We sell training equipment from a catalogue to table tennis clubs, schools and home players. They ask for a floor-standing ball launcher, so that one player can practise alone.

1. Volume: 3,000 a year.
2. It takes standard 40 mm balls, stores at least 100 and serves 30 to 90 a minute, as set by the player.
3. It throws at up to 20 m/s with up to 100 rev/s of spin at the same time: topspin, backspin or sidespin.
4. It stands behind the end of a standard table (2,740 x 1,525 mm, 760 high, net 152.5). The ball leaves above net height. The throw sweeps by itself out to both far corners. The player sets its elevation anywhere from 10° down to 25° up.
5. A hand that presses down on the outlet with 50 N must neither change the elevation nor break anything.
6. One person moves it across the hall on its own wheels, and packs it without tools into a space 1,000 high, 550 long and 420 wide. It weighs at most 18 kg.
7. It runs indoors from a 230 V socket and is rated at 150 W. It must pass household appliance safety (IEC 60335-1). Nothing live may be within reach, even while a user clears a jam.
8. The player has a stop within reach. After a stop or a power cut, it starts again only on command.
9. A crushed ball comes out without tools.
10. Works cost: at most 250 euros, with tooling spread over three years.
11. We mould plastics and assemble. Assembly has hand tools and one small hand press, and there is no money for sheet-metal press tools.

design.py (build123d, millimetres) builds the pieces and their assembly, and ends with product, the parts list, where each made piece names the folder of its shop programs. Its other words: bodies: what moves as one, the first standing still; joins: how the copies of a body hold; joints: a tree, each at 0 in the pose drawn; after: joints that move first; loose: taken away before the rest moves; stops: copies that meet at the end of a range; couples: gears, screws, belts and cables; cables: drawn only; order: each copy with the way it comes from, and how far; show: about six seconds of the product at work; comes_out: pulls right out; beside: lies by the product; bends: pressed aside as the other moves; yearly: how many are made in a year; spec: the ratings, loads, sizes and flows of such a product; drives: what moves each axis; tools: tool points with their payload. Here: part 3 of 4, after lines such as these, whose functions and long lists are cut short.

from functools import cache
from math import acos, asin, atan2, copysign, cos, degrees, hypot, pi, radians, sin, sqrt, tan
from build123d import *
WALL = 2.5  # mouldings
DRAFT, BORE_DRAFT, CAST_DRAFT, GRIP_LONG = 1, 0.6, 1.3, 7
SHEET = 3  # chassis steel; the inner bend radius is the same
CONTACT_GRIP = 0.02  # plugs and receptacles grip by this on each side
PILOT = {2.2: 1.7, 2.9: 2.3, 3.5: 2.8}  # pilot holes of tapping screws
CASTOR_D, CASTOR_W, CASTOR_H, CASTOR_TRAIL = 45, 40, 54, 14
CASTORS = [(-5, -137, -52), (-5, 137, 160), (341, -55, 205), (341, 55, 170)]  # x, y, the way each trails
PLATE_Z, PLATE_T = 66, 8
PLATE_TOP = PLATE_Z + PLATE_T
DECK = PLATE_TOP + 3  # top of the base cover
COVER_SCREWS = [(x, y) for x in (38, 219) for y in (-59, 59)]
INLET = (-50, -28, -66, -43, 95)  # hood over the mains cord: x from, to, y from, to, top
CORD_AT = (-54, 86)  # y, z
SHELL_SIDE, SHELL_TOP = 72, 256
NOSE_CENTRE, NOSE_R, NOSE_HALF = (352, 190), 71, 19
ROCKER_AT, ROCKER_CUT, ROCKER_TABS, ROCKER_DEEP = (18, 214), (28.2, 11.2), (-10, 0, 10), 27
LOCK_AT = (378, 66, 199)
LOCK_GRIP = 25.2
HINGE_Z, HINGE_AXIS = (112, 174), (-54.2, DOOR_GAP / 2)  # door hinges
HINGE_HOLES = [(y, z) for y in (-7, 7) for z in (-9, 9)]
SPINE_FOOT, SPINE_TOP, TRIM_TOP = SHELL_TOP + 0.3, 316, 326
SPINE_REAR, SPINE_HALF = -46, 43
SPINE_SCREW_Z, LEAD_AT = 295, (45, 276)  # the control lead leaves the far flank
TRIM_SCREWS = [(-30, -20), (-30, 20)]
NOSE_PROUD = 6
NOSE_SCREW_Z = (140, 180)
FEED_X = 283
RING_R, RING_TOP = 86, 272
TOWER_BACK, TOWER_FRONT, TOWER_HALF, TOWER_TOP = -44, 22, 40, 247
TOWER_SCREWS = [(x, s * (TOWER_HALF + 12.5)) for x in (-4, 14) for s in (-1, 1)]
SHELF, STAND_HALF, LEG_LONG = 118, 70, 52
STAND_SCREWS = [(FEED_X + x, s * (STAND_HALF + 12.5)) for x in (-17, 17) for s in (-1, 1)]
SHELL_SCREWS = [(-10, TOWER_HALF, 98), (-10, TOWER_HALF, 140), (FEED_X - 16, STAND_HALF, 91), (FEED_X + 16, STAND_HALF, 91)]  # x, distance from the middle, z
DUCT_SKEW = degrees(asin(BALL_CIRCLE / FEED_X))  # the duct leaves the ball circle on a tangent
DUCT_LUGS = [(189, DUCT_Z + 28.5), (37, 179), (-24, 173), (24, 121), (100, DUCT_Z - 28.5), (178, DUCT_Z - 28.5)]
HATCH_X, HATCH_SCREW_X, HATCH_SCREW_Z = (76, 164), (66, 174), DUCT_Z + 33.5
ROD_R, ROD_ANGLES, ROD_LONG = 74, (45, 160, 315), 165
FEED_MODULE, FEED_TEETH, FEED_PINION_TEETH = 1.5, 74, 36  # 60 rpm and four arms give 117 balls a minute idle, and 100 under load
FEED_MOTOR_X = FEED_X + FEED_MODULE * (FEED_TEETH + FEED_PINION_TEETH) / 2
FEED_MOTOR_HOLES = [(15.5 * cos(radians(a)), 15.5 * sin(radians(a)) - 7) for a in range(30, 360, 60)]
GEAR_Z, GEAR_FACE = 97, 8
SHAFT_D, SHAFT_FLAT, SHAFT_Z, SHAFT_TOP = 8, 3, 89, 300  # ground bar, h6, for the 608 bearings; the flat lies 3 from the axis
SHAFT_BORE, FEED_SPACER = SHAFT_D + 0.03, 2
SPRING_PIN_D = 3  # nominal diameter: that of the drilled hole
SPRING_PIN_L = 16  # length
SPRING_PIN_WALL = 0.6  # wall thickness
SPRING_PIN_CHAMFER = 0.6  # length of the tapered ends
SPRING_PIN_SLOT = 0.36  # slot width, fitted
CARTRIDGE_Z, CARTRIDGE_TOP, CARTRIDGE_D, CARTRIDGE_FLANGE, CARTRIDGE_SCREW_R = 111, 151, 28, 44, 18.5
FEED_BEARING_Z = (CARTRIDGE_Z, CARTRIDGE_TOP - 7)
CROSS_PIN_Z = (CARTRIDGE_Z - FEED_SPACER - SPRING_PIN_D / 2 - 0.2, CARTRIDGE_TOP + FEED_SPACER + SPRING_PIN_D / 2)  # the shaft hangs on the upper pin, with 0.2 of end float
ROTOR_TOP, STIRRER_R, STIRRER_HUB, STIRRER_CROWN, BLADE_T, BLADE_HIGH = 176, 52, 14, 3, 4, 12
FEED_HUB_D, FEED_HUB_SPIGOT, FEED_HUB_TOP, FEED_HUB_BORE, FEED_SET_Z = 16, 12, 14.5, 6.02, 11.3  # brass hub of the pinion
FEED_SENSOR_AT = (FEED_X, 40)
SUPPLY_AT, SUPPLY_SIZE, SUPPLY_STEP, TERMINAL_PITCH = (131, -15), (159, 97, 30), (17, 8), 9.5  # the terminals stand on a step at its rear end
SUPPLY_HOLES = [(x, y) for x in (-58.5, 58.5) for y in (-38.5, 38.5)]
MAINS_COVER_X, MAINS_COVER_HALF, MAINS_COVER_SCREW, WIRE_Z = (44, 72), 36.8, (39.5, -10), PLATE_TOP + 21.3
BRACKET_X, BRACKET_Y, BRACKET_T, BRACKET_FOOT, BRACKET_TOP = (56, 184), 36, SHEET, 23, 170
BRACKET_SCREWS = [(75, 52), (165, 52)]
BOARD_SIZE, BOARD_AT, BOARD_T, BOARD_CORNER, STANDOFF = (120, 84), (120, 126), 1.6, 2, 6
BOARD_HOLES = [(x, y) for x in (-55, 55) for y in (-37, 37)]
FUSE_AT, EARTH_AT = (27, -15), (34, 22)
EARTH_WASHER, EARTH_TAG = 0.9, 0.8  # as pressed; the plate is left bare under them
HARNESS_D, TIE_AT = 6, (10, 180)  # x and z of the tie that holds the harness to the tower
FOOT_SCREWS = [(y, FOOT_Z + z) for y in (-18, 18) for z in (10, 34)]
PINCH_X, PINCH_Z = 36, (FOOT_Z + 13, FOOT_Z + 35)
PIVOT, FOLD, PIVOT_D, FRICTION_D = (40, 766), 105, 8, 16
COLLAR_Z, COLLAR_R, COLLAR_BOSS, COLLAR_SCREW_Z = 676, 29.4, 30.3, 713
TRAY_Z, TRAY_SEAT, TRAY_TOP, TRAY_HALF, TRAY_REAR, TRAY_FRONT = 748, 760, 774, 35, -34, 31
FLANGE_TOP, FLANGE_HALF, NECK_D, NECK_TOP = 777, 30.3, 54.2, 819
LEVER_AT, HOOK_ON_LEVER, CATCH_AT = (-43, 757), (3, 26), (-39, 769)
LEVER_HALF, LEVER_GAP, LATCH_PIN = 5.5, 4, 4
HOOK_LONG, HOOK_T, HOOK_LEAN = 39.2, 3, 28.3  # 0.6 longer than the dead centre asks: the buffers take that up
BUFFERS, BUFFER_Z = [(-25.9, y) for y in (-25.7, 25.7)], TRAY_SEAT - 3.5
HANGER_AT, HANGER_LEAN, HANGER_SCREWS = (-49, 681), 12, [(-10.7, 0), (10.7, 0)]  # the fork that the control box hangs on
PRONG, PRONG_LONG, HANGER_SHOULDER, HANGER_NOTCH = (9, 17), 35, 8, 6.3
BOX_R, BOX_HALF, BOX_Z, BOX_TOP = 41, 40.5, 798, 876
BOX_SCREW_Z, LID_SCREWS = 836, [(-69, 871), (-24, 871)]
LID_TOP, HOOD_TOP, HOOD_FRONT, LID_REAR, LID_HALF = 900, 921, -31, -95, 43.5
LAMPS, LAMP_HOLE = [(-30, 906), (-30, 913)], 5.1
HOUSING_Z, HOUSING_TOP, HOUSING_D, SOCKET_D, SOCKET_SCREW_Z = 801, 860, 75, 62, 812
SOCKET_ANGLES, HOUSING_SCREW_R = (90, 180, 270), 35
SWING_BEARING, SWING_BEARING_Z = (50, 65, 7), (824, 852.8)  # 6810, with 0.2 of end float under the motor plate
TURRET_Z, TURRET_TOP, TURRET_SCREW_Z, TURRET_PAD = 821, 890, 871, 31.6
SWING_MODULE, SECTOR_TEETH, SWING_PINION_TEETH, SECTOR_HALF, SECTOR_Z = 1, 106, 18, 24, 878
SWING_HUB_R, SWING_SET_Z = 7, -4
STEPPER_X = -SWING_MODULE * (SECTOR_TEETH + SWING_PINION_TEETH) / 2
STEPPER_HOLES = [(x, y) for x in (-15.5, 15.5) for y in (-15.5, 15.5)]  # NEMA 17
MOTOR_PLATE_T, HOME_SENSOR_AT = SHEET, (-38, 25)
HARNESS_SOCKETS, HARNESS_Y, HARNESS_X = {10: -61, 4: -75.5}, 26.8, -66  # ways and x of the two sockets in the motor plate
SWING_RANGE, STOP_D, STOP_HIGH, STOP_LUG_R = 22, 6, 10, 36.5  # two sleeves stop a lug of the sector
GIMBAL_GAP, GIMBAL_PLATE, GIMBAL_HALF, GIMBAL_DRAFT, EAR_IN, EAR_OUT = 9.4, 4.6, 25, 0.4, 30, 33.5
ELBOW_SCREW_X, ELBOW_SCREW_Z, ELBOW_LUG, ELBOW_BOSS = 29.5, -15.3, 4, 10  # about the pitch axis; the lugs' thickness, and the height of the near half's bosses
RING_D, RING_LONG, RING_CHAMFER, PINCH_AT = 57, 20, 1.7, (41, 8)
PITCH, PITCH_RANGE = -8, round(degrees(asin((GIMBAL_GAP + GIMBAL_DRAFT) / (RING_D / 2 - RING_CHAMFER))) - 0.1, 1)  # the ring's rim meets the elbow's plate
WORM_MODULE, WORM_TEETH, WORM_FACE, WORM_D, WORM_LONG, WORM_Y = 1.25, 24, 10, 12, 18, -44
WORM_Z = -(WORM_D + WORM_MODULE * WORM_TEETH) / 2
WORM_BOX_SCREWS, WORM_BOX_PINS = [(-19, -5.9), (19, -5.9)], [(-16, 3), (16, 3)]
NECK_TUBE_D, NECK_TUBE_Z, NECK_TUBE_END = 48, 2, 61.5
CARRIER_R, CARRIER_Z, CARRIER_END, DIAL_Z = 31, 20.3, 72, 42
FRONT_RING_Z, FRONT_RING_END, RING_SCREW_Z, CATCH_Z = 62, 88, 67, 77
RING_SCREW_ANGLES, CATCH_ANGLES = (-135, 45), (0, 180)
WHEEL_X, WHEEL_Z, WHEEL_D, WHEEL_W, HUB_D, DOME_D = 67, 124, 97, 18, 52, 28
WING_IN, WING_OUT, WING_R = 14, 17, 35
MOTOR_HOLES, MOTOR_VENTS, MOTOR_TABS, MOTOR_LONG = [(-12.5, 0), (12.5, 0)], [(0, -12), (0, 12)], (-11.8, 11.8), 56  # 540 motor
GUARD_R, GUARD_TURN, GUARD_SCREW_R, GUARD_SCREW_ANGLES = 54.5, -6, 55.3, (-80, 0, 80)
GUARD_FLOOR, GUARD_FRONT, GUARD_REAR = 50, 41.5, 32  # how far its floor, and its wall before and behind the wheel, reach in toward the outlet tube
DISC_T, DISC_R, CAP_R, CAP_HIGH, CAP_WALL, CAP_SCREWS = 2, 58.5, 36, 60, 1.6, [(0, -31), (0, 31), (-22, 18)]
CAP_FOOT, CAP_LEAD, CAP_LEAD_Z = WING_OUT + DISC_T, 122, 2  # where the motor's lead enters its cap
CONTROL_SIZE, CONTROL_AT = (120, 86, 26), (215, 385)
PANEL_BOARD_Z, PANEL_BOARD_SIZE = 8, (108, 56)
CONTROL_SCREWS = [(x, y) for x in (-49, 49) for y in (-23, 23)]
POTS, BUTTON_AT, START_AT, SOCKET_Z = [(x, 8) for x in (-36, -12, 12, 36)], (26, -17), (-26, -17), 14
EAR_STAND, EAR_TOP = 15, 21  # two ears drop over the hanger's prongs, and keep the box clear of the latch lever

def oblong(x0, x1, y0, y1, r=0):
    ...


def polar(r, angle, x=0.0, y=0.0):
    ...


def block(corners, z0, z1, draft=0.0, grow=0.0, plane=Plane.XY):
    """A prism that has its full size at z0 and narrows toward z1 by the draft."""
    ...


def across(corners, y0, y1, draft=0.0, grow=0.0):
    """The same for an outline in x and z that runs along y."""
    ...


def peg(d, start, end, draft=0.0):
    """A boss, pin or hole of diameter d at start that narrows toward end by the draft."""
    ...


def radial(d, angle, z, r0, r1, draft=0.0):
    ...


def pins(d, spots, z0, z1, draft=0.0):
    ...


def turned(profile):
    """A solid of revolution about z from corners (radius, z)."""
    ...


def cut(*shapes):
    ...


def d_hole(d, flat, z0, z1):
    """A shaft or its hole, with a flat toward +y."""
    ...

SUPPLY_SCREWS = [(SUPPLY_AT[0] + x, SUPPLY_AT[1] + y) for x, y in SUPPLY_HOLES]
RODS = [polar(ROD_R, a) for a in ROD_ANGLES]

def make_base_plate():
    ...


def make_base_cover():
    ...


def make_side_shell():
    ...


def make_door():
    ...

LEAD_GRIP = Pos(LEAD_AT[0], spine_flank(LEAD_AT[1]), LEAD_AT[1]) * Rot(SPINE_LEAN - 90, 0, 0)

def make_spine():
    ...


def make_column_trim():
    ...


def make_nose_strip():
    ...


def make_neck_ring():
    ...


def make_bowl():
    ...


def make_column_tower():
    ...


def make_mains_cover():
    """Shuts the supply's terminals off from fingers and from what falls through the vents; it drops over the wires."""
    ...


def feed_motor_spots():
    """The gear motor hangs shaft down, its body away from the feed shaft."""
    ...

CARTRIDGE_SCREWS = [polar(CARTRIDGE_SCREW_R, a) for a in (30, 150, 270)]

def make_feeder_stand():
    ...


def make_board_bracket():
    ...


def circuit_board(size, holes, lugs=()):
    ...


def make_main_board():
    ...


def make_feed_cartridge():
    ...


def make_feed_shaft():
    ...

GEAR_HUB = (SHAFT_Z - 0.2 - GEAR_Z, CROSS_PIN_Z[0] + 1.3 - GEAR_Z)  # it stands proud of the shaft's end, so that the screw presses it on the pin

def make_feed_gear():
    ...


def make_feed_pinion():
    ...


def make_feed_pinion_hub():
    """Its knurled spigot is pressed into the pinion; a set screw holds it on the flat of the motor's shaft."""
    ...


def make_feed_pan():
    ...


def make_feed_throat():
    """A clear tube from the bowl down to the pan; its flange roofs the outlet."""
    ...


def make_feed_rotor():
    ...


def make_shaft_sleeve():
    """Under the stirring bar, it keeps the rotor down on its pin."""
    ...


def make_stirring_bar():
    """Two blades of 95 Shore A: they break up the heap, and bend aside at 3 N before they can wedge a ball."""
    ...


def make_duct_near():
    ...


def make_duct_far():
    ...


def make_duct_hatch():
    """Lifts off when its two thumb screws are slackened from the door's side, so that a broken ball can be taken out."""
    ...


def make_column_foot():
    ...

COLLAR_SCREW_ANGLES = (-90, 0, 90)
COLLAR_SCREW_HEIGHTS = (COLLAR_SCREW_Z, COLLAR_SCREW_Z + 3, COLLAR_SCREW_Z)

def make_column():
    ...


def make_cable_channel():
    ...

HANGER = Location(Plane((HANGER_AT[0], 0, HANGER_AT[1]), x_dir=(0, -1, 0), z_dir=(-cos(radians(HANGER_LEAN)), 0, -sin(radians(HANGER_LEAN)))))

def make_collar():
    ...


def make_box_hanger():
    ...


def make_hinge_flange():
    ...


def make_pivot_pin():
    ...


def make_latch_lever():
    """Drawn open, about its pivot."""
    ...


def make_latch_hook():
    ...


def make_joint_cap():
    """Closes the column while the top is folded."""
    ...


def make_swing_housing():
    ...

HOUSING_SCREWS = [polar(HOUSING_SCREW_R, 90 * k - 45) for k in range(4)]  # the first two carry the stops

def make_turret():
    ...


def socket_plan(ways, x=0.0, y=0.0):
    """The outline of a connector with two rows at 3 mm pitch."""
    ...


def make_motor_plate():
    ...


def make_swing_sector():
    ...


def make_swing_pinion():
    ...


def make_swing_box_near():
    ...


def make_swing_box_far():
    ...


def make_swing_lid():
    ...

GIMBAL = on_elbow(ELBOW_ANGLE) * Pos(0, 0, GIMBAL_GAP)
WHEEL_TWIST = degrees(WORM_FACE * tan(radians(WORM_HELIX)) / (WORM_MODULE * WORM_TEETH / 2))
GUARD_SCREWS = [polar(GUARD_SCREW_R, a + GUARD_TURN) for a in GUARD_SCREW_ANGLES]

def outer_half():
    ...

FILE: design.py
def up_to_outlet():
    return block(oblong(-GUARD_FLOOR, 70, -70, 70), -30, 30)


def guard_reliefs():
    """Where the guard's wall gives way to the outlet tube, the front ring and the wing's rim."""
    floor = 2 - WING_OUT
    return [block(oblong(-70, -GUARD_FRONT, -70, 0), floor, 20), block(oblong(-70, -GUARD_REAR, 0, 70), floor, 20), block(oblong(-70, 2.5, 0, 70), -1, 20)]


def make_motor_disc():
    top = WING_OUT + DISC_T
    with BuildPart() as disc:
        add([peg(2 * CAP_R, (0, 0, WING_OUT), (0, 0, top)), peg(2 * DISC_R, (0, 0, WING_OUT), (0, 0, top)) & outer_half()])
        add(peg(2 * GUARD_R, (0, 0, WING_OUT), (0, 0, top)) & up_to_outlet())
        add(turned([(DISC_R - 1.2, top), (DISC_R, top), (DISC_R, top + 1), (DISC_R - 1, top + 1)]) & outer_half())
        cut(*pins(4.6, GUARD_SCREWS, top, top + 2), *pins(2.4, GUARD_SCREWS, WING_OUT, top), *pins(3.2, CAP_SCREWS, WING_OUT, top), peg(36.6, (0, 0, WING_OUT), (0, 0, top)))
    return disc.part


def motor_cap_body(inset):
    foot, top = CAP_FOOT, CAP_FOOT + CAP_HIGH
    return turned([(0, foot), (24.5 - inset, foot), (24.2 - inset, foot + 14 - inset, 2.1 - 0.8 * inset), (22 - inset, foot + 14 - inset), (21.1 - inset, top - 1.5 - inset, 4 - inset), (6, top - inset, 60), (0, top - inset)])


def lead_slot(reach):
    """Open below, so that the cap drops over the wired motor."""
    return Rot(0, 0, CAP_LEAD) * block(oblong(20, reach, -2.1, 2.1), CAP_FOOT, CAP_FOOT + CAP_LEAD_Z + 3.5, DRAFT)


def make_motor_cap():
    foot, top = CAP_FOOT, CAP_FOOT + CAP_HIGH
    with BuildPart() as cap:
        add([motor_cap_body(0), peg(2 * CAP_R - 1, (0, 0, foot), (0, 0, foot + 2))])
        cut(motor_cap_body(CAP_WALL), lead_slot(CAP_R), *pins(3.2, CAP_SCREWS, foot, foot + 2))
        with BuildSketch(Plane.XY.offset(top - 4)):  # vents
            with PolarLocations(6.5, 6):
                Ellipse(3.4, 1.2)
        extrude(amount=5, mode=Mode.SUBTRACT)
    return cap.part


def guard_body(inset):
    return turned([(0, WING_OUT), (GUARD_R - inset, WING_OUT), (GUARD_R - inset - 0.5, inset - WING_OUT, 3 - inset), (0, inset - WING_OUT)])


def make_wheel_guard():
    with BuildPart() as guard:
        add(guard_body(0) & up_to_outlet())
        add(pins(5.6, GUARD_SCREWS, WING_OUT, WING_OUT - 9, DRAFT))
        cut(guard_body(2), *guard_reliefs(), *pins(2, GUARD_SCREWS, WING_OUT, WING_OUT - 9, BORE_DRAFT))  # wide pilots: polycarbonate is brittle
    return guard.part


ARBOR_TOP, ARBOR_SEAT, ARBOR_SET_Z, ARBOR_FLAT, MOTOR_SHAFT = 12.2, 1, 8, 3.2, 3.175
ARBOR_TIP, ARBOR_BORE, ARBOR_THREAD = 0.3 - WHEEL_W / 2, MOTOR_SHAFT + 0.02, 7.5
ARBOR_PROFILE = [(3.6, ARBOR_TIP), (4, ARBOR_TIP + 0.4), (4, ARBOR_SEAT), (7, ARBOR_SEAT), (7, ARBOR_TOP)]


def make_wheel_arbor():
    tip = ARBOR_TIP
    with BuildPart() as arbor:
        add(turned([(0, tip), *ARBOR_PROFILE, (0, ARBOR_TOP)]))
        cut(peg(ARBOR_BORE, (0, 0, tip), (0, 0, ARBOR_TOP)), peg(3.3, (0, 0, tip), (0, 0, tip + ARBOR_THREAD + 2.5)), peg(4, (0, 0, tip), (0, 0, tip + ARBOR_THREAD)), radial(3, 0, ARBOR_SET_Z, -8, 8))
        cut(block(oblong(ARBOR_FLAT, 5, -5, 5), tip, ARBOR_SEAT - 1))  # drives the hub
    return arbor.part


def make_wheel_hub():
    r, half = HUB_D / 2, WHEEL_W / 2
    with BuildPart() as hub:
        add(turned([(4.03, -half), (r - 0.2, -half), (r, half), (r - 2.3, half), (r - 2.8, WALL - half, 1), (7.1, WALL - half, 1), (6.9, ARBOR_SEAT), (4.5, ARBOR_SEAT), (4.03, -2)]))
        add([Rot(0, 0, 60 * k) * block(oblong(6, r - 1.5, -0.9, 0.9), 1 - half, -1, DRAFT) for k in range(6)])
        add(block(oblong(ARBOR_FLAT + 0.03, 5, -3, 3), -half, -2))
    return hub.part


def make_wheel_tyre():
    """Closed-cell foam rubber, 300 kg/m3 and 1 MPa at least: it grows 2.3 at idle speed, and the guard leaves it 3.7."""
    r, half = WHEEL_D / 2, WHEEL_W / 2
    with BuildPart() as tyre:
        add(turned([(HUB_D / 2 - 0.17, -half), (r - 0.2, -half, 1.5), (r, 0), (r - 0.2, half, 1.5), (HUB_D / 2 + 0.03, half)]))
    return tyre.part


DOME_HIGH, DOME_R, DOME_SEAT = 5, 16, 2.5  # the seat of the screw in its crown


def make_wheel_dome():
    foot = -WHEEL_W / 2
    with BuildPart() as dome:
        with BuildSketch(Plane.XZ):
            with BuildLine():
                Polyline((DOME_D / 2, foot - 1), (DOME_D / 2, foot), (2.1, foot), (2.1, foot - DOME_SEAT), (4.1, foot - DOME_SEAT), (4.1, foot - DOME_HIGH), (5, foot - DOME_HIGH))
                RadiusArc((5, foot - DOME_HIGH), (DOME_D / 2, foot - 1), -DOME_R)
            make_face()
        revolve(axis=Axis.Z)
    return dome.part


# ---------------------------------------------------------------- control box

def control_plan():
    return oblong(-CONTROL_SIZE[0] / 2, CONTROL_SIZE[0] / 2, -CONTROL_SIZE[1] / 2, CONTROL_SIZE[1] / 2, 7)


def control_body(inset):
    body = block(control_plan(), WALL, CONTROL_SIZE[2] - inset, DRAFT, -inset)
    return body.fillet(3 - inset, body.edges().group_by(Axis.Z)[-1])


def make_control_case():
    top, wall, (inner, outer) = CONTROL_SIZE[2], -CONTROL_SIZE[1] / 2, PRONG
    seat = EAR_STAND - wall
    with BuildPart() as case:
        add(control_body(0))
        for s in (-1, 1):
            add(block(oblong(s * (inner - 2.6), s * (outer + 2.6), -wall - 2, seat + SHEET + 2.6, 1), WALL, EAR_TOP, BORE_DRAFT))
            cut(*[block(oblong(s * (inner - 0.15), s * (outer + 0.15), *span), WALL, EAR_TOP, -BORE_DRAFT) for span in ((0.3 - wall, seat - 2.6), (seat - 0.15, seat + SHEET + 0.15))])
        cut(control_body(2.2))
        add(pins(6, CONTROL_SCREWS, PANEL_BOARD_Z + BOARD_T, top - 1, -DRAFT))
        cut(*pins(PILOT[2.9], CONTROL_SCREWS, PANEL_BOARD_Z + BOARD_T, top - 2, BORE_DRAFT), *pins(7, POTS, top - 3, top), *pins(12, [BUTTON_AT, START_AT], top - 3, top))
        cut(peg(12, (0, wall - 1, SOCKET_Z), (0, wall + 4, SOCKET_Z)))
    return case.part


def make_control_floor():
    with BuildPart() as floor:
        add(block(control_plan(), 0, WALL))
        add(pins(9.6, CONTROL_SCREWS, 1, 5.5, DRAFT) + pins(6.4, CONTROL_SCREWS, 5, PANEL_BOARD_Z))
        cut(*pins(6.2, CONTROL_SCREWS, 0, 3.2), *pins(3.2, CONTROL_SCREWS, 0, PANEL_BOARD_Z))
    return floor.part


def make_panel_board():
    return circuit_board(PANEL_BOARD_SIZE, CONTROL_SCREWS, [(x + s * 4.4, y) for x, y in POTS for s in (-1, 1)])  # for the potentiometers' lugs


# ---------------------------------------------------------------- bought pieces

HEADS = {"ISO7045": {3: (5.6, 2.4), 4: (8, 3.1)}, "ISO7380": {3: (5.7, 1.65), 4: (7.6, 2.2), 5: (9.5, 2.75)}, "ISO4762": {3: (5.5, 3), 4: (7, 4), 5: (8.5, 5)}, "TAPPING": {2.2: (4.2, 1.83), 2.9: (5.5, 2.4), 3.5: (6.6, 2.9)}}


def hexagon(flats, z0, z1):
    return block([polar(flats / sqrt(3), 60 * k) for k in range(6)], z0, z1)


def sleeve(bore, d, z0, z1):
    return peg(d, (0, 0, z0), (0, 0, z1)) - peg(bore, (0, 0, z0), (0, 0, z1))


@cache
def screw(name):
    """A screw by its standard name: the head bears on z = 0."""
    kind, size = name.split()
    d, long = (float(v) for v in size.lstrip("M").split("x"))
    head, high = HEADS[kind][d]
    r = d / 2
    tip = [(0.2 * r, -long), (r, 0.8 * d - long)] if kind == "TAPPING" else [(0.77 * r, -long), (r, 0.12 * d - long)]
    crown = {"ISO4762": [(head / 2, high, 0.1 * d)], "ISO7380": [(head / 2, 0.15 * high), (0.38 * head, 0.85 * high, 0.3 * head), (0.24 * head, high)]}.get(kind, [(head / 2, high, 0.55 * high)])
    with BuildPart() as part:
        add(turned([(0, -long), *tip, (r, 0), (head / 2, 0), *crown, (0, high)]))
        if kind in ("ISO4762", "ISO7380"):
            cut(hexagon((0.8 if kind == "ISO4762" else 0.63) * d, 0.45 * high, high))
        else:
            cut(*[Rot(0, 0, a) * block(oblong(-0.45 * d, 0.45 * d, -0.1 * d, 0.1 * d), 0.5 * high, high) for a in (0, 90)])
    return part.part


def set_screw(d, long):
    with BuildPart() as part:
        add(turned([(0, -long), (0.38 * d, -long), (d / 2, 0.12 * d - long), (d / 2, 0), (0, 0)]))
        cut(hexagon(d / 2, -0.35 * long, 0))
    return part.part


def make_spring_pin_pin():
    with BuildPart() as pin:
        with Locations((0, 0, -SPRING_PIN_L / 2)):
            Cylinder(SPRING_PIN_D / 2, SPRING_PIN_L)
            chamfer(pin.edges().filter_by(GeomType.CIRCLE), SPRING_PIN_CHAMFER, 0.5 * SPRING_PIN_WALL)
            Cylinder(SPRING_PIN_D / 2 - SPRING_PIN_WALL, SPRING_PIN_L, mode=Mode.SUBTRACT)
        with Locations((0, -SPRING_PIN_D / 2, -SPRING_PIN_L / 2)):
            Box(SPRING_PIN_SLOT, SPRING_PIN_D, SPRING_PIN_L, mode=Mode.SUBTRACT)
    return pin.part


def make_thumb_screw():
    with BuildPart() as part:
        add(turned([(0, -8), (1.5, -8), (2, -7.5), (2, 0), (4, 0), (4, 6), (8, 6, 0.4), (8, 9.5, 0.4), (0, 9.5)]))
    return part.part


def nut(d, flats, high, crown=(), deep=5):
    """Crown: the corners of a dome or a locking collar."""
    with BuildPart() as part:
        add(hexagon(flats, 0, high))
        if crown:
            add(turned([(0, high), *crown]))
        cut(peg(d, (0, 0, 0), (0, 0, deep)))
    return part.part


def make_latch_buffer():
    with BuildPart() as buffer:
        add(turned([(0, 0), (5, 0), (3.9, 5, 1.5), (0, 5)]))
    return buffer.part


DISC_SPRING_T, DISC_SPRING_HIGH = 0.7, 0.775  # as pressed, from 1.0 free


def make_pivot_spring():
    """Two lie one in the other on each side: 1320 N, and 5 N m at the friction washers against 3.8 of the top's weight."""
    with BuildPart() as disc:
        add(turned([(3.1, DISC_SPRING_HIGH - DISC_SPRING_T), (6.25, 0), (6.25, DISC_SPRING_T), (3.1, DISC_SPRING_HIGH)]))
    return disc.part


WAVE_T, WAVE_HIGH, WAVE_D = 0.25, 0.85, 12


def make_wave_washer():
    rise = WAVE_HIGH - WAVE_T
    r = ((WAVE_D / 2) ** 2 + rise**2) / (2 * rise)
    axis = (0, -WAVE_D, rise - r), (0, WAVE_D, rise - r)
    with BuildPart() as washer:
        add(peg(2 * (r + WAVE_T), *axis))
        cut(peg(2 * r, *axis))
        add(sleeve(6.4, WAVE_D, -1, 2), mode=Mode.INTERSECT)
    return washer.part


def cable_tie(corners, head):
    """A strap 2.5 wide, drawn tight round the corners; head: x from, to, y from, to."""
    with BuildPart() as tie:
        add([block(corners, -1.25, 1.25, grow=1), block(oblong(*head), -2.3, 2.3)])
        cut(block(corners, -3, 3))
    return tie.part


def make_tower_tie():
    return cable_tie([(-3, -SHEET - HARNESS_D, 2.9), (3, -SHEET - HARNESS_D, 2.9), (3, 0, 0.3), (-3, 0, 0.3)], (-2.5, 2.5, 0, 3.6))


def make_stepper_tie():
    r = 21.15
    return cable_tie([(-r, -r, 6), (r, -r, 6), (r, r, 6), (HARNESS_X - STEPPER_X, r + HARNESS_D + 0.4, 3), (-r, r, 6)], (-14.5, -9.5, -r - 3.6, -r))


def make_motor_tie():
    r = 17.9
    return cable_tie([(-r, -r, r), (r, -r, r), (r, r, 10.6), (-r, r, r)], (-2.5, 2.5, -r - 3.6, -r))


def make_castor_stem():
    with BuildPart() as stem:
        add([peg(8, (0, 0, 0), (0, 0, PLATE_TOP - CASTOR_H)), hexagon(13, -3, 0), peg(7, (0, 0, -3), (0, 0, -21))])
    return stem.part


CASTOR_AXLE = (CASTOR_TRAIL, 0, CASTOR_D / 2 - CASTOR_H)


def castor_disc(d, y0, y1):
    x, _, z = CASTOR_AXLE
    return peg(d, (x, y0, z), (x, y1, z))


def make_castor_hood():
    x, _, z = CASTOR_AXLE
    half = CASTOR_W / 2 - 0.5
    with BuildPart() as hood:
        add(castor_disc(CASTOR_D + 5, -half, half) & across([(x - 40, z - 14), (x + 40, z + 4), (x + 40, z + 40), (x - 40, z + 40)], -half, half))
        add([peg(17, (0, 0, -3.2), (0, 0, -26)), castor_disc(26, -7, 7)])
        add(block(oblong(x + 12, x + 25, -10, 10, 2), z + 17, z + 20.5))  # brake pedal
        cut(castor_disc(CASTOR_D + 2, 7, 30), castor_disc(CASTOR_D + 2, -7, -30), castor_disc(6.2, -9, 9), peg(7.2, (0, 0, 0), (0, 0, -21.2)))
    return hood.part


def make_castor_wheels():
    with BuildPart() as wheels:
        for s in (-1, 1):
            wheel = castor_disc(CASTOR_D, s * 7.3, s * CASTOR_W / 2)
            add(wheel.fillet(2.5, wheel.edges().filter_by(GeomType.CIRCLE)))
            cut(castor_disc(CASTOR_D - 8, s * (CASTOR_W / 2 - 0.6), s * CASTOR_W))
        add(castor_disc(6, -9, 9))
    return wheels.part


def make_supply():
    (long, wide, high), (step, low) = SUPPLY_SIZE, SUPPLY_STEP
    end, half = long / 2, wide / 2
    with BuildPart() as supply:
        add([block(oblong(-end, end - step, -half, half, 1), 0, high), block(oblong(end - step, end, -half, half), 0, low), block(oblong(end - 15.5, end - 2.5, -34, 34), low, 20)])
        cut(*pins(3, SUPPLY_HOLES, 0, 3), *[block(oblong(x - 1.5, x + 1.5, -36, 36), high - 1, high) for x in range(-68, 52, 9)])
        add(pins(6, [(end - 9, TERMINAL_PITCH * k) for k in range(-3, 4)], 20, 22))
    return supply.part


def receptacle(wide, thick, deep):
    """An insulated flag receptacle: the tip of its tab lies at the origin, the root toward +z, and the wire leaves toward -y."""
    half, tail, jaw = wide / 4 + 0.8, 0.4 * wide + 1.4, thick / 2 - CONTACT_GRIP
    with BuildPart() as part:
        add([block(oblong(-half, half, -wide / 2 - 1, wide / 2 + 1, 0.6), -tail, deep), block(oblong(-half, half, -2.4 * wide, 0), -tail, 0.2 * wide)])
        cut(block(oblong(-jaw, jaw, -wide / 2, wide / 2), 0, deep))
    return part.part


def plug_nose(ways, grip=0.0):
    """One corner is cut off, as its key."""
    (x0, y0, _), _, (x1, y1, _), _ = socket_plan(ways)
    return block([(x0, y0), (x1, y0), (x1, y1 - 2), (x1 - 2, y1), (x0, y1)], -7, 0, grow=grip - 1)


def harness_socket(ways):
    """It snaps into the motor plate, whose top is z = 0."""
    with BuildPart() as socket:
        add([block(socket_plan(ways), -7, 9, grow=-0.1), block(socket_plan(ways), 0, 1.5, grow=1)])
        add([block(oblong(-2, 2, s * 3.5, s * 4.6), -MOTOR_PLATE_T - 0.1, -5.5) for s in (-1, 1)])  # barbs
        cut(plug_nose(ways))
    return socket.part


def harness_plug(ways):
    with BuildPart() as plug:
        add([plug_nose(ways, CONTACT_GRIP), block(socket_plan(ways), -7, -14, grow=-0.1)])
    return plug.part


def make_feed_motor():
    with BuildPart() as motor:
        add([peg(37, (0, -7, 0), (0, -7, -24)), peg(34.5, (0, -7, -24), (0, -7, -54.8)), peg(10, (0, -7, -54.8), (0, -7, -57.3)), peg(12, (0, 0, 0), (0, 0, 6))])
        add([block(oblong(x - 0.25, x + 0.25, -8.5, -5.5), -54.8, -60.8) for x in (-11, 11)])
        cut(peg(6.06, (0, 0, -6), (0, 0, 6)), *pins(3, FEED_MOTOR_HOLES, 0, -3.5))
    return motor.part


def motor_shaft(d, start, end, flat, flat_from):
    with BuildPart() as shaft:
        add(peg(d, (0, 0, start), (0, 0, end)))
        if flat:
            cut(block(oblong(-d, d, flat, d), flat_from, end))
    return shaft.part


def make_stepper():
    with BuildPart() as motor:
        for z0, z1, corner in ((0, -8, 4.5), (-8, -25, 6), (-25, -34, 4.5)):
            add(block(oblong(-21.15, 21.15, -21.15, 21.15), z0, z1) & (Rot(0, 0, 45) * block(oblong(-30, 30, -30, 30), z0, z1, grow=-0.1 - corner / sqrt(2))))
        add([peg(22, (0, 0, 0), (0, 0, 2)), block(oblong(-8, 8, -26, -21), -33, -25)])
        cut(peg(5.06, (0, 0, -6), (0, 0, 2)), *pins(3, STEPPER_HOLES, 0, -4.5))
    return motor.part


def make_wheel_motor():
    with BuildPart() as motor:
        add(turned([(0, -53), (6.5, -53), (6.5, -50), (17.4, -50), (17.4, -43), (17.9, -43), (17.9, 0, 0.9), (6.5, 0), (6.5, 4.5), (0, 4.5)]))
        add([block(oblong(x - 0.25, x + 0.25, -1.4, 1.4), -50, -MOTOR_LONG) for x in MOTOR_TABS])
        cut(peg(MOTOR_SHAFT + 0.04, (0, 0, -5.5), (0, 0, 4.5)), *pins(3, MOTOR_HOLES, 0, -3.5), *pins(5, MOTOR_VENTS, 0, -3.5))
    return motor.part


def make_sensor():
    with BuildPart() as sensor:
        add([block(oblong(-10, 10, -5, 5, 1), 0, 3), block(oblong(-5, 3, -4, 4), 3, 7)])
        cut(peg(3.2, (7, 0, 0), (7, 0, 3)))
    return sensor.part


def make_fuse_holder():
    with BuildPart() as holder:
        add([block(oblong(-5, 5, -18, 4, 1), 0, 3), block(oblong(-5, 5, -18, -4, 1), 3, 26)])
        cut(peg(3.2, (0, 0, 0), (0, 0, 3)))
    return holder.part


def make_earth_tag():
    with BuildPart() as tag:
        add([peg(8, (0, 0, 0), (0, 0, EARTH_TAG)), block(oblong(-2, 2, -8, 0), 0, EARTH_TAG), block(oblong(-2.2, 2.2, -16, -7, 1), 0, 4.4)])
        cut(peg(4.3, (0, 0, 0), (0, 0, 1)))
    return tag.part


def make_standoff():
    with BuildPart() as standoff:
        add([hexagon(5.5, 0, STANDOFF), peg(3, (0, 0, 0), (0, 0, -5))])
        cut(peg(3, (0, 0, STANDOFF), (0, 0, 1)))
    return standoff.part


def cord_grip(cord, panel):
    with BuildPart() as grip:
        add(turned([(cord / 2, -9.6), (5.5, -9.6), (6.4, -panel - 0.5), (6.4, -panel - 0.1), (6, -panel - 0.1), (6, 0), (7.5, 0), (7.5, 2), (5.5, 6.4), (cord / 2, 6.4)]))
    return grip.part


def make_rocker_frame():
    long, high = ROCKER_CUT
    with BuildPart() as frame:
        add([block(oblong(-15.5, 15.5, -7, 7, 1), 0, 2), block(oblong(-long / 2, long / 2, -high / 2, high / 2), 0, -18, grow=-0.1)])
        add([block(oblong(s * (long / 2 - 1), s * (long / 2 + 0.4), -3, 3), -2.9, -5) for s in (-1, 1)])  # barbs
        add([block(oblong(x - 0.4, x + 0.4, -3.15, 3.15), -18, -ROCKER_DEEP) for x in ROCKER_TABS])
        cut(block(oblong(-11.5, 11.5, -4, 4), -2, 2))
    return frame.part


def make_rocker():
    with BuildPart() as rocker:
        add(across([(-11.4, -2), (11.4, -2), (11.4, 2.2), (0, 2.8, 20), (-11.4, 5.4)], -3.9, 3.9))
    return rocker.part


def make_lock_barrel():
    with BuildPart() as barrel:
        add([turned([(0, 0), (9.5, 0), (9.5, 7, 1.5), (0, 7)]), peg(16, (0, 0, 0), (0, 0, -25)) & block(oblong(-9, 9, -6.75, 6.75), 0, -25)])
        cut(peg(11.1, (0, 0, -25), (0, 0, 7)))
    return barrel.part


def make_lock_plug():
    with BuildPart() as plug:
        add([peg(11, (0, 0, 7), (0, 0, -LOCK_GRIP)), block(oblong(-3, 3, -3, 3), -LOCK_GRIP, -LOCK_GRIP - 1.9)])
        cut(block(oblong(-3.2, 3.2, -0.8, 0.8), 7, -6), peg(4, (0, 0, -LOCK_GRIP - 2), (0, 0, 8 - LOCK_GRIP)))
    return plug.part


def make_lock_cam():
    with BuildPart() as cam:
        add(block(oblong(-6.5, 30, -6.5, 6.5, 4), -LOCK_GRIP, -LOCK_GRIP - 2))
        cut(block(oblong(-3, 3, -3, 3), -LOCK_GRIP, -LOCK_GRIP - 2, grow=0.03))
    return cam.part


def make_lock_nut():
    with BuildPart() as part:
        add(hexagon(19, -WALL, -WALL - 2.5))
        cut(peg(16, (0, 0, 0), (0, 0, -6)))
    return part.part

def hinge_leaf(side):
    """A leaf of a door hinge; the one on -y holds the pin."""
    knuckles = [(-15, -5.2), (5.2, 15)] if side < 0 else [(-5, 5)]
    with BuildPart() as leaf:
        add(block(oblong(1.5, 2.5, side * 2.4, side * 11), -15, 15))
        for z0, z1 in knuckles:
            add([peg(4.4, (0, 0, z0), (0, 0, z1)), block(oblong(1.5, 2.5, 0, side * 3), z0, z1)])
        add(peg(2.4, (0, 0, -15), (0, 0, 15))) if side < 0 else cut(peg(2.5, (0, 0, -15), (0, 0, 15)))
        cut(*[peg(3.2, (0, y - HINGE_AXIS[1], z), (4, y - HINGE_AXIS[1], z)) for y, z in HINGE_HOLES])
    return leaf.part


def make_lamp():
    with BuildPart() as lamp:
        add([turned([(0, 0), (2.9, 0), (2.9, 1), (2.5, 1), (2.5, 8.6, 2.4), (0, 8.6)]), block(oblong(-1.5, 1.5, -0.25, 0.25), 0, -4)])
    return lamp.part


def make_ball_catch():
    """Its collar seats on the front ring: the sleeve ends in the tube's bore, and the two sprung pins stand 38 apart."""
    with BuildPart() as catch:
        add(turned([(0, -12), (1.2, -12, 1.1), (1.2, -10), (1.9, -10), (2.5, -9.4), (2.5, 0), (3.75, 0), (3.75, 2, 0.5), (0, 2)]))
        cut(block(oblong(-4, 4, -0.4, 0.4), 1, 2))
    return catch.part


DIAL_STUD = 16


def make_dial():
    with BuildPart() as dial:
        add(turned([(0, -DIAL_STUD), (2.5, -DIAL_STUD), (3, 0.5 - DIAL_STUD), (3, 0), (7, 0), (17, 2), (17, 10, 1.5), (14, 10), (14, 9), (0, 9)]))
    return dial.part


def make_dial_face():
    with BuildPart() as face:
        add(peg(28, (0, 0, 9), (0, 0, 9.8)))
        cut(*[Rot(0, 0, 45 * k) * block(oblong(9.5, 12.5, -0.4, 0.4), 9.5, 9.8) for k in range(8)])
    return face.part


def make_pot():
    with BuildPart() as pot:
        add([block(oblong(-5, 5, -5.5, 5.5), 0, 7), peg(6.6, (0, 0, 7), (0, 0, 12)), d_hole(6, 1.5, 12, 26)])
    return pot.part


def make_pot_knob():
    with BuildPart() as knob:
        add(turned([(0, 17.5), (7.5, 17.5), (6.5, 31, 1), (0, 31)]))
        cut(d_hole(5.98, 1.5, 17.5, 26), block(oblong(-0.4, 0.4, 2, 8), 30.5, 31))
    return knob.part


def make_button():
    with BuildPart() as button:
        add([block(oblong(-6, 6, -6, 6), 0, 4), turned([(0, 4), (3, 4), (3, 11), (5.7, 11), (5.7, 25, 1), (0, 25)])])
    return button.part


def make_control_socket():
    with BuildPart() as socket:
        add(turned([(0, -10), (5.5, -10), (6.4, -3), (6.4, -2.5), (6, -2.5), (6, 0), (7.5, 0), (7.5, 1.5), (4.5, 1.5), (4.5, -7), (0, -7)]))
    return socket.part


def make_control_plug():
    with BuildPart() as plug:
        add(turned([(0, -7), (4.5 + CONTACT_GRIP, -7), (4.5 + CONTACT_GRIP, 1.5), (8, 1.5), (7, 30, 3), (4.5, 32), (4, 44), (0, 44)]))
    return plug.part


def make_mains_plug():
    with BuildPart() as plug:
        add(block([(0, -6), (14, -7), (24, -17, 4), (42, -17, 2), (42, 17, 2), (24, 17, 4), (14, 7), (0, 6)], 0, 22))
        add([block(oblong(42, 60, y - 0.75, y + 0.75), z - 3, z + 3) for y, z in ((-7, 7), (7, 7), (0, 16))])
    return plug.part


# ---------------------------------------------------------------- where everything lies

def aim(at, toward):
    """The place of a screw whose head bears at a point and faces toward."""
    return Location(Plane(at, z_dir=toward))


def upright(spots, z, way=1):
    return [aim((x, y, z), (0, 0, way)) for x, y in spots]


def around(angles, z, r):
    return [aim((*polar(r, a), z), (*polar(1, a), 0)) for a in angles]


def spot(frame, x=0.0, y=0.0, z=0.0):
    return list((frame * Pos(x, y, z)).position)


def way(frame, x=0.0, y=0.0, z=0.0):
    return list((frame * Pos(x, y, z)).position - frame.position)


HERE = Location()
FEEDER = Pos(FEED_X, 0, 0)
PAN = FEEDER * Rot(0, 0, -DUCT_SKEW)
DUCT = Rot(0, 0, -DUCT_SKEW)
FEED_MOTOR = Location(Plane((FEED_MOTOR_X, 0, SHELF), x_dir=(0, -1, 0), z_dir=(0, 0, -1)))
FEED_MESH = 180 / FEED_PINION_TEETH
SUPPLY = Pos(*SUPPLY_AT, PLATE_TOP) * Rot(0, 0, 180)
BOARD = Location(Plane((BOARD_AT[0], BRACKET_Y + BRACKET_T + STANDOFF, BOARD_AT[1]), x_dir=(-1, 0, 0), z_dir=(0, 1, 0)))
CASTOR_PLACES = [Pos(x, y, CASTOR_H) * Rot(0, 0, a) for x, y, a in CASTORS]
ROCKER = Location(Plane((ROCKER_AT[0], -SHELL_SIDE, ROCKER_AT[1]), x_dir=(1, 0, 0), z_dir=(0, -1, 0)))
LOCK = Location(Plane(LOCK_AT, x_dir=(0, 0, -1), z_dir=(0, 1, 0)))
HINGES = [Pos(*HINGE_AXIS, z) for z in HINGE_Z]
LEVER = Pos(LEVER_AT[0], 0, LEVER_AT[1])
HOOK = LEVER * Pos(HOOK_ON_LEVER[0], 0, HOOK_ON_LEVER[1]) * Rot(0, HOOK_LEAN, 0) * Rot(90, 0, 0) * Pos(0, 0, -HOOK_T / 2)
FOLDED = Pos(PIVOT[0], 0, PIVOT[1]) * Rot(0, FOLD, 0) * Pos(-PIVOT[0], 0, -PIVOT[1])
STEPPER = FOLDED * Pos(STEPPER_X, 0, HOUSING_TOP)
SWING_MESH = Rot(0, 0, 180 / SWING_PINION_TEETH)
HOME_SENSOR = FOLDED * Pos(*HOME_SENSOR_AT, HOUSING_TOP + MOTOR_PLATE_T) * Rot(0, 0, 180)
FEED_SENSOR = Pos(*FEED_SENSOR_AT, SHELF - SHEET) * Rot(180, 0, 0)
NECK = FOLDED * GIMBAL
HEAD = NECK * Rot(0, PITCH, 0)
WORM_MESH = WORM_TEETH * (WHEEL_TWIST / 2 - PITCH) - 360
WORM = NECK * Pos(0, WORM_Y, WORM_Z) * Rot(0, -90, 0) * Rot(0, 0, WORM_MESH)
DIAL = HEAD * aim((0, NECK_TUBE_D / 2 + DIAL_STUD, DIAL_Z), (0, 1, 0))
WHEELS = [HEAD * Rot(0, 0, a) * Location(Plane((-WHEEL_X, 0, WHEEL_Z), x_dir=(-1, 0, 0), z_dir=(0, -1, 0))) for a in (0, 180)]
WHEEL_MOTORS = [at * Pos(0, 0, WING_OUT) * Rot(180, 0, 0) for at in WHEELS]
CONTROL = Pos(*CONTROL_AT, 0) * Rot(0, 0, -90)
ON_PANEL_BOARD = CONTROL * Pos(0, 0, PANEL_BOARD_Z + BOARD_T)
CONTROL_SOCKET = CONTROL * aim((0, 0.2 - CONTROL_SIZE[1] / 2, SOCKET_Z), (0, -1, 0))
MAINS_PLUG = Pos(330, 350, 0) * Rot(0, 0, 60)
MAINS_GRIP = aim((INLET[0] + 0.1, *CORD_AT), (-1, 0, 0))
LAMP_PLACES = [FOLDED * aim((HOOD_FRONT - WALL - 0.9, y, z), (1, 0, 0)) for y, z in LAMPS]
CATCH_PLACES = [HEAD * at for at in around(CATCH_ANGLES, CATCH_Z, CARRIER_R)]
SET_SCREWS = [at * aim((MOTOR_SHAFT / 2 + 5, 0, ARBOR_SET_Z), (1, 0, 0)) for at in WHEELS]
FEED_PINION = Pos(FEED_MOTOR_X, 0, GEAR_Z) * Rot(0, 0, 90 + FEED_MESH)
SWING_PINION = STEPPER * SWING_MESH * Pos(0, 0, SECTOR_Z - HOUSING_TOP)
FEED_SET_SCREW, SWING_SET_SCREW = FEED_PINION * aim((0, FEED_HUB_D / 2 - 0.5, FEED_SET_Z), (0, 1, 0)), SWING_PINION * aim((0, SWING_HUB_R, SWING_SET_Z), (0, 1, 0))
COLLAR_SEATS = [around([a], z, COLLAR_BOSS)[0] for a, z in zip(COLLAR_SCREW_ANGLES, COLLAR_SCREW_HEIGHTS)]
PIVOT_SEATS = [aim((PIVOT[0], s * TRAY_HALF, PIVOT[1]), (0, s, 0)) for s in (-1, 1)]
TOWER_TIE = Location(Plane((TIE_AT[0], TOWER_HALF, TIE_AT[1]), x_dir=(0, 0, -1), z_dir=(1, 0, 0)))
MOTOR_TIE_Z, STEPPER_TIE_Z = CAP_FOOT + 9.6, HOUSING_TOP - 23
EARTH = Pos(*EARTH_AT, PLATE_TOP)
ROCKER_TERMINALS = [ROCKER * Pos(x, 0, -ROCKER_DEEP) for x in ROCKER_TABS]
MOTOR_TERMINALS = [at * Pos(x, 0, -MOTOR_LONG) for at in WHEEL_MOTORS for x in MOTOR_TABS]
HARNESS_PLACES = {ways: FOLDED * Pos(x, HARNESS_Y, HOUSING_TOP + MOTOR_PLATE_T) for ways, x in HARNESS_SOCKETS.items()}
CROSS_PINS = [aim((FEED_X + SPRING_PIN_L / 2, 0, z), (1, 0, 0)) for z in CROSS_PIN_Z]
HATCH_SEATS = [DUCT * aim((x, 0, HATCH_SCREW_Z), (0, 1, 0)) for x in HATCH_SCREW_X]
LEVER_PINS = [aim((LEVER_AT[0], s * LEVER_GAP / 2, LEVER_AT[1]), (0, s, 0)) for s in (-1, 1)]

SCREWS = {  # name: the standard piece, and its places
    "Supply screw": ("ISO7045 M3x10", upright(SUPPLY_SCREWS, PLATE_Z, -1)),
    "Cover screw": ("ISO7045 M4x10", upright(COVER_SCREWS, DECK)),
    "Tower screw": ("ISO7380 M5x10", upright(TOWER_SCREWS, PLATE_TOP + SHEET)),
    "Stand screw": ("ISO7380 M5x10", upright(STAND_SCREWS, PLATE_TOP + SHEET)),
    "Bracket screw": ("ISO7045 M4x10", upright(BRACKET_SCREWS, PLATE_TOP + BRACKET_T)),
    "Board screw": ("ISO7045 M3x6", [BOARD * at for at in upright(BOARD_HOLES, BOARD_T)]),
    "Fuse screw": ("ISO7045 M3x10", upright([FUSE_AT], PLATE_TOP + 3)),
    "Earth screw": ("ISO7045 M4x10", upright([EARTH_AT], PLATE_TOP + 2 * EARTH_WASHER + EARTH_TAG)),
    "Mains cover screw": ("ISO7045 M4x10", upright([MAINS_COVER_SCREW], DECK)),
    "Cartridge screw": ("ISO7045 M3x8", [FEEDER * at for at in upright(CARTRIDGE_SCREWS, CARTRIDGE_Z, -1)]),
    "Feed gear screw": ("ISO7045 M4x8", upright([(FEED_X, 0)], GEAR_Z + GEAR_HUB[0] - 1, -1)),
    "Feed motor screw": ("ISO7045 M3x6", upright(feed_motor_spots()[::2], SHELF - SHEET, -1)),
    "Feed sensor screw": ("ISO7045 M3x6", [FEED_SENSOR * Pos(7, 0, 3)]),
    "Duct screw": ("TAPPING 2.9x9.5", [DUCT * aim((x, -3, z), (0, -1, 0)) for x, z in DUCT_LUGS]),
    "Foot screw": ("ISO7380 M5x12", [aim((TOWER_BACK, y, z), (-1, 0, 0)) for y, z in FOOT_SCREWS]),
    "Foot pinch screw": ("ISO4762 M5x18", [aim((PINCH_X, 9, z), (0, 1, 0)) for z in PINCH_Z]),
    "Shell screw": ("TAPPING 3.5x13", [aim((x, SHEET - y, z), (0, 1, 0)) for x, y, z in SHELL_SCREWS]),
    "Nose screw": ("ISO7380 M4x25", [aim((NOSE_CENTRE[0] + NOSE_R + NOSE_PROUD - 0.8, 0, z), (1, 0, 0)) for z in NOSE_SCREW_Z]),
    "Trim screw": ("TAPPING 2.9x9.5", upright(TRIM_SCREWS, SPINE_TOP - WALL, -1)),
    "Spine screw": ("ISO7045 M3x8", [aim((SPINE_REAR + 0.4, 0, SPINE_SCREW_Z), (-1, 0, 0))]),
    "Stirrer screw": ("ISO7045 M3x10", upright([(FEED_X, 0)], SHAFT_TOP + STIRRER_CROWN + 0.8)),
    "Shell hinge screw": ("TAPPING 2.9x6.5", [aim((HINGE_AXIS[0] + 1.5, y, z + dz), (-1, 0, 0)) for z in HINGE_Z for y, dz in HINGE_HOLES if y < 0]),
    "Door hinge screw": ("TAPPING 2.9x6.5", [aim((HINGE_AXIS[0] + 1.5, y, z + dz), (-1, 0, 0)) for z in HINGE_Z for y, dz in HINGE_HOLES if y > 0]),
    "Collar screw": ("ISO7380 M4x10", [at * Pos(0, 0, 0.8) for at in COLLAR_SEATS]),
    "Hanger screw": ("TAPPING 2.9x9.5", [HANGER * at for at in upright(HANGER_SCREWS, SHEET)]),
    "Pivot screw": ("ISO7380 M5x12", [at * Pos(0, 0, 1 + DISC_SPRING_T + DISC_SPRING_HIGH) for at in PIVOT_SEATS]),
    "Lock cam screw": ("ISO7045 M4x8", [LOCK * aim((0, 0, -LOCK_GRIP - 2), (0, 0, -1))]),
    "Socket screw": ("ISO7380 M4x8", [FOLDED * at for at in around(SOCKET_ANGLES, SOCKET_SCREW_Z, SOCKET_D / 2)]),
    "Stepper screw": ("ISO7045 M3x6", [STEPPER * at for at in upright(STEPPER_HOLES, MOTOR_PLATE_T)]),
    "Home sensor screw": ("ISO7045 M3x6", [HOME_SENSOR * Pos(7, 0, 3)]),
    "Housing screw": ("ISO7045 M3x8", [FOLDED * at for at in upright(HOUSING_SCREWS[2:], HOUSING_TOP + MOTOR_PLATE_T)]),
    "Stop screw": ("ISO7045 M3x20", [FOLDED * at for at in upright(HOUSING_SCREWS[:2], HOUSING_TOP + MOTOR_PLATE_T + STOP_HIGH)]),
    "Turret screw": ("ISO7380 M3x10", [FOLDED * at for at in around((-90, 90), TURRET_SCREW_Z, TURRET_PAD)]),
    "Box screw": ("ISO7045 M3x10", [FOLDED * at for at in around((-90, 90), BOX_SCREW_Z, BOX_R + 1.3)]),
    "Lid screw": ("TAPPING 2.2x7", [FOLDED * aim((x, s * BOX_HALF, z), (0, s, 0)) for s in (-1, 1) for x, z in LID_SCREWS]),
    "Elbow screw": ("TAPPING 2.9x13", [NECK * aim((s * ELBOW_SCREW_X, ELBOW_LUG, ELBOW_SCREW_Z), (0, 1, 0)) for s in (-1, 1)]),
    "Worm box screw": ("TAPPING 2.9x16", [NECK * aim((x, -EAR_IN, z), (0, 1, 0)) for x, z in WORM_BOX_SCREWS]),
    "Trunnion screw": ("TAPPING 3.5x9.5", [HEAD * aim((0, EAR_OUT + 1.2, 0), (0, 1, 0))]),
    "Ring pinch screw": ("ISO4762 M4x16", [HEAD * aim((PINCH_AT[0], -4.4, PINCH_AT[1]), (0, -1, 0))]),
    "Front ring screw": ("ISO7380 M3x6", [HEAD * at for at in around(RING_SCREW_ANGLES, RING_SCREW_Z, CARRIER_R)]),
    "Wheel motor screw": ("ISO7045 M3x6", [wheel * at for wheel in WHEELS for at in upright(MOTOR_HOLES, WING_IN, -1)]),
    "Wheel screw": ("ISO7380 M4x8", [wheel * at for wheel in WHEELS for at in upright([(0, 0)], -WHEEL_W / 2 - DOME_SEAT, -1)]),
    "Cap screw": ("ISO7045 M3x10", [wheel * at for wheel in WHEELS for at in upright(CAP_SCREWS, CAP_FOOT + 2)]),
    "Guard screw": ("TAPPING 2.2x9.5", [wheel * at for wheel in WHEELS for at in upright(GUARD_SCREWS, CAP_FOOT)]),
    "Control box screw": ("TAPPING 2.9x16", [CONTROL * at for at in upright(CONTROL_SCREWS, 3.2, -1)]),
}


def screws(name):
    standard, places = SCREWS[name]
    return [at * screw(standard) for at in places]


def copies(piece, places):
    return [at * piece for at in places]


if __name__ == "__main__":
    assembly = Compound(children=[
        make_base_plate(),  # Base plate-1
        make_base_cover(),  # Base cover-1
        *copies(make_castor_stem(), CASTOR_PLACES),  # Castor stem
        *copies(make_castor_hood(), CASTOR_PLACES),  # Castor hood
        *copies(make_castor_wheels(), CASTOR_PLACES),  # Castor wheels
        *copies(sleeve(8.2, 16, 0, PLATE_Z - CASTOR_H), CASTOR_PLACES),  # Castor spacer
        make_side_shell(),  # Side shell-1
        make_door(),  # Door-1
        make_spine(),  # Spine-1
        make_column_trim(),  # Column trim-1
        make_nose_strip(),  # Nose strip-1
        FEEDER * make_neck_ring(),  # Neck ring-1
        FEEDER * make_bowl(),  # Bowl-1
        make_column_tower(),  # Column tower-1
        TOWER_TIE * make_tower_tie(),  # Tower tie-1
        make_feeder_stand(),  # Feeder stand-1
        make_board_bracket(),  # Board bracket-1
        BOARD * make_main_board(),  # Main board-1
        *copies(make_standoff(), [BOARD * Pos(x, y, -STANDOFF) for x, y in BOARD_HOLES]),  # Standoff
        SUPPLY * make_supply(),  # Power supply-1
        Pos(*FUSE_AT, PLATE_TOP) * make_fuse_holder(),  # Fuse holder-1
        EARTH * sleeve(4.3, 8, 0, EARTH_WASHER),  # Earth serrated washer-1
        EARTH * Pos(0, 0, EARTH_WASHER) * make_earth_tag(),  # Earth tag-1
        EARTH * Pos(0, 0, EARTH_WASHER + EARTH_TAG) * sleeve(4.1, 7.6, 0, EARTH_WASHER),  # Earth spring washer-1
        make_mains_cover(),  # Mains cover-1
        MAINS_GRIP * cord_grip(7, 2.2),  # Mains cord grip-1
        LEAD_GRIP * cord_grip(5, WALL),  # Lead grip-1
        MAINS_PLUG * make_mains_plug(),  # Mains plug-1
        ROCKER * make_rocker_frame(),  # Mains switch-1
        ROCKER * make_rocker(),  # Switch rocker-1
        *copies(receptacle(6.3, 0.8, 8.5), ROCKER_TERMINALS),  # Switch receptacle
        LOCK * make_lock_barrel(),  # Lock barrel-1
        LOCK * make_lock_plug(),  # Lock plug-1
        LOCK * make_lock_cam(),  # Lock cam-1
        LOCK * make_lock_nut(),  # Lock nut-1
        *copies(hinge_leaf(-1), HINGES),  # Shell hinge leaf
        *copies(hinge_leaf(1), HINGES),  # Door hinge leaf
        FEEDER * make_feed_cartridge(),  # Feed cartridge-1
        *copies(sleeve(13.1, 22, 0, 7), [Pos(FEED_X, 0, z) for z in FEED_BEARING_Z]),  # Feed bearing outer ring
        *copies(sleeve(SHAFT_D, 12.5, 0, 7), [Pos(FEED_X, 0, z) for z in FEED_BEARING_Z]),  # Feed bearing inner ring
        *copies(sleeve(8.2, 12, 0, FEED_SPACER), upright([(FEED_X, 0)], CARTRIDGE_Z, -1) + upright([(FEED_X, 0)], CARTRIDGE_TOP)),  # Bearing spacer
        FEEDER * make_feed_shaft(),  # Feed shaft-1
        *copies(make_spring_pin_pin(), CROSS_PINS),  # Cross pin
        Pos(FEED_X, 0, GEAR_Z) * make_feed_gear(),  # Feed gear-1
        Pos(FEED_X, 0, GEAR_Z + GEAR_HUB[0]) * sleeve(4.3, 12, -1, 0),  # Feed gear washer-1
        FEED_PINION * make_feed_pinion(),  # Feed pinion-1
        FEED_PINION * make_feed_pinion_hub(),  # Feed pinion hub-1
        FEED_SET_SCREW * set_screw(4, 5),  # Feed set screw-1
        FEED_MOTOR * make_feed_motor(),  # Feed motor-1
        FEED_MOTOR * Rot(0, 0, -FEED_MESH) * motor_shaft(6, -5.9, 21, 2.5, 7),  # Feed motor shaft-1
        FEED_SENSOR * make_sensor(),  # Feed sensor-1
        PAN * make_feed_pan(),  # Feed pan-1
        PAN * make_feed_throat(),  # Feed throat-1
        FEEDER * make_feed_rotor(),  # Feed rotor-1
        FEEDER * make_shaft_sleeve(),  # Shaft sleeve-1
        Pos(FEED_X, 0, SHAFT_TOP) * make_stirring_bar(),  # Stirring bar-1
        Pos(FEED_X, 0, SHAFT_TOP + STIRRER_CROWN) * sleeve(3.2, 9, 0, 0.8),  # Stirrer washer-1
        *copies(peg(4, (0, 0, 0), (0, 0, -ROD_LONG)), [Pos(FEED_X + x, y, RING_TOP + WALL + 4) for x, y in RODS]),  # Tie rod
        *copies(nut(4, 7, 3.2, [(3.3, 3.2), (3.3, 8, 3.2), (0, 8)], 4.8), [Pos(FEED_X + x, y, RING_TOP + WALL) for x, y in RODS]),  # Tie rod nut
        DUCT * make_duct_near(),  # Duct near half-1
        DUCT * make_duct_far(),  # Duct far half-1
        DUCT * make_duct_hatch(),  # Duct hatch-1
        *copies(sleeve(4, 5, -6, 0), HATCH_SEATS),  # Hatch insert
        *copies(make_thumb_screw(), [at * Pos(0, 0, WALL) for at in HATCH_SEATS]),  # Hatch screw
        make_column_foot(),  # Column foot-1
        make_column(),  # Column-1
        make_cable_channel(),  # Cable channel-1
        make_collar(),  # Collar-1
        *copies(sleeve(4.3, 9, 0, 0.8), COLLAR_SEATS),  # Collar washer
        HANGER * make_box_hanger(),  # Box hanger-1
        *copies(make_latch_buffer(), upright(BUFFERS, BUFFER_Z)),  # Latch buffer
        LEVER * make_latch_lever(),  # Latch lever-1
        HOOK * make_latch_hook(),  # Latch hook-1
        *copies(peg(LATCH_PIN, (0, 0, 0), (0, 0, 8)), LEVER_PINS),  # Lever pin
        HOOK * Pos(0, 0, HOOK_T / 2 - 5) * peg(LATCH_PIN, (0, 0, 0), (0, 0, 10)),  # Hook pin-1
        FOLDED * aim((CATCH_AT[0], -6, CATCH_AT[1]), (0, 1, 0)) * peg(LATCH_PIN, (0, 0, 0), (0, 0, 12)),  # Catch pin-1
        aim((PIVOT[0], 0, PIVOT[1]), (0, 1, 0)) * make_pivot_pin(),  # Pivot pin-1
        *copies(sleeve(8.2, FRICTION_D, FLANGE_HALF - TRAY_HALF - 0.22, FLANGE_HALF - TRAY_HALF + 0.58), PIVOT_SEATS),  # Friction washer
        *copies(sleeve(5.3, 15, 0, 1), PIVOT_SEATS),  # Pivot washer
        *copies(make_pivot_spring(), [at * Pos(0, 0, 1 + k * DISC_SPRING_T) for k in (0, 1) for at in PIVOT_SEATS]),  # Pivot spring
        make_joint_cap(),  # Joint cap-1
        FOLDED * make_hinge_flange(),  # Hinge flange-1
        FOLDED * make_swing_housing(),  # Swing housing-1
        *copies(sleeve(56.6, SWING_BEARING[1], 0, SWING_BEARING[2]), [FOLDED * Pos(0, 0, z) for z in SWING_BEARING_Z]),  # Swing bearing outer ring
        *copies(sleeve(SWING_BEARING[0], 56, 0, SWING_BEARING[2]), [FOLDED * Pos(0, 0, z) for z in SWING_BEARING_Z]),  # Swing bearing inner ring
        FOLDED * make_turret(),  # Turret-1
        FOLDED * make_motor_plate(),  # Motor plate-1
        STEPPER * make_stepper(),  # Swing motor-1
        STEPPER * SWING_MESH * motor_shaft(5, -5.9, 24, 2, 9),  # Swing motor shaft-1
        FOLDED * Pos(STEPPER_X, 0, STEPPER_TIE_Z) * make_stepper_tie(),  # Stepper tie-1
        HARNESS_PLACES[10] * harness_socket(10),  # Swing socket-1
        HARNESS_PLACES[10] * harness_plug(10),  # Swing plug-1
        HARNESS_PLACES[4] * harness_socket(4),  # Head socket-1
        HARNESS_PLACES[4] * harness_plug(4),  # Head plug-1
        SWING_PINION * make_swing_pinion(),  # Swing pinion-1
        SWING_SET_SCREW * set_screw(3, 5),  # Swing set screw-1
        *copies(sleeve(3.2, STOP_D, 0, STOP_HIGH), [FOLDED * at for at in upright(HOUSING_SCREWS[:2], HOUSING_TOP + MOTOR_PLATE_T)]),  # Swing stop
        FOLDED * make_swing_sector(),  # Swing sector-1
        HOME_SENSOR * make_sensor(),  # Home sensor-1
        FOLDED * make_swing_box_near(),  # Swing box near half-1
        FOLDED * make_swing_box_far(),  # Swing box far half-1
        FOLDED * make_swing_lid(),  # Swing lid-1
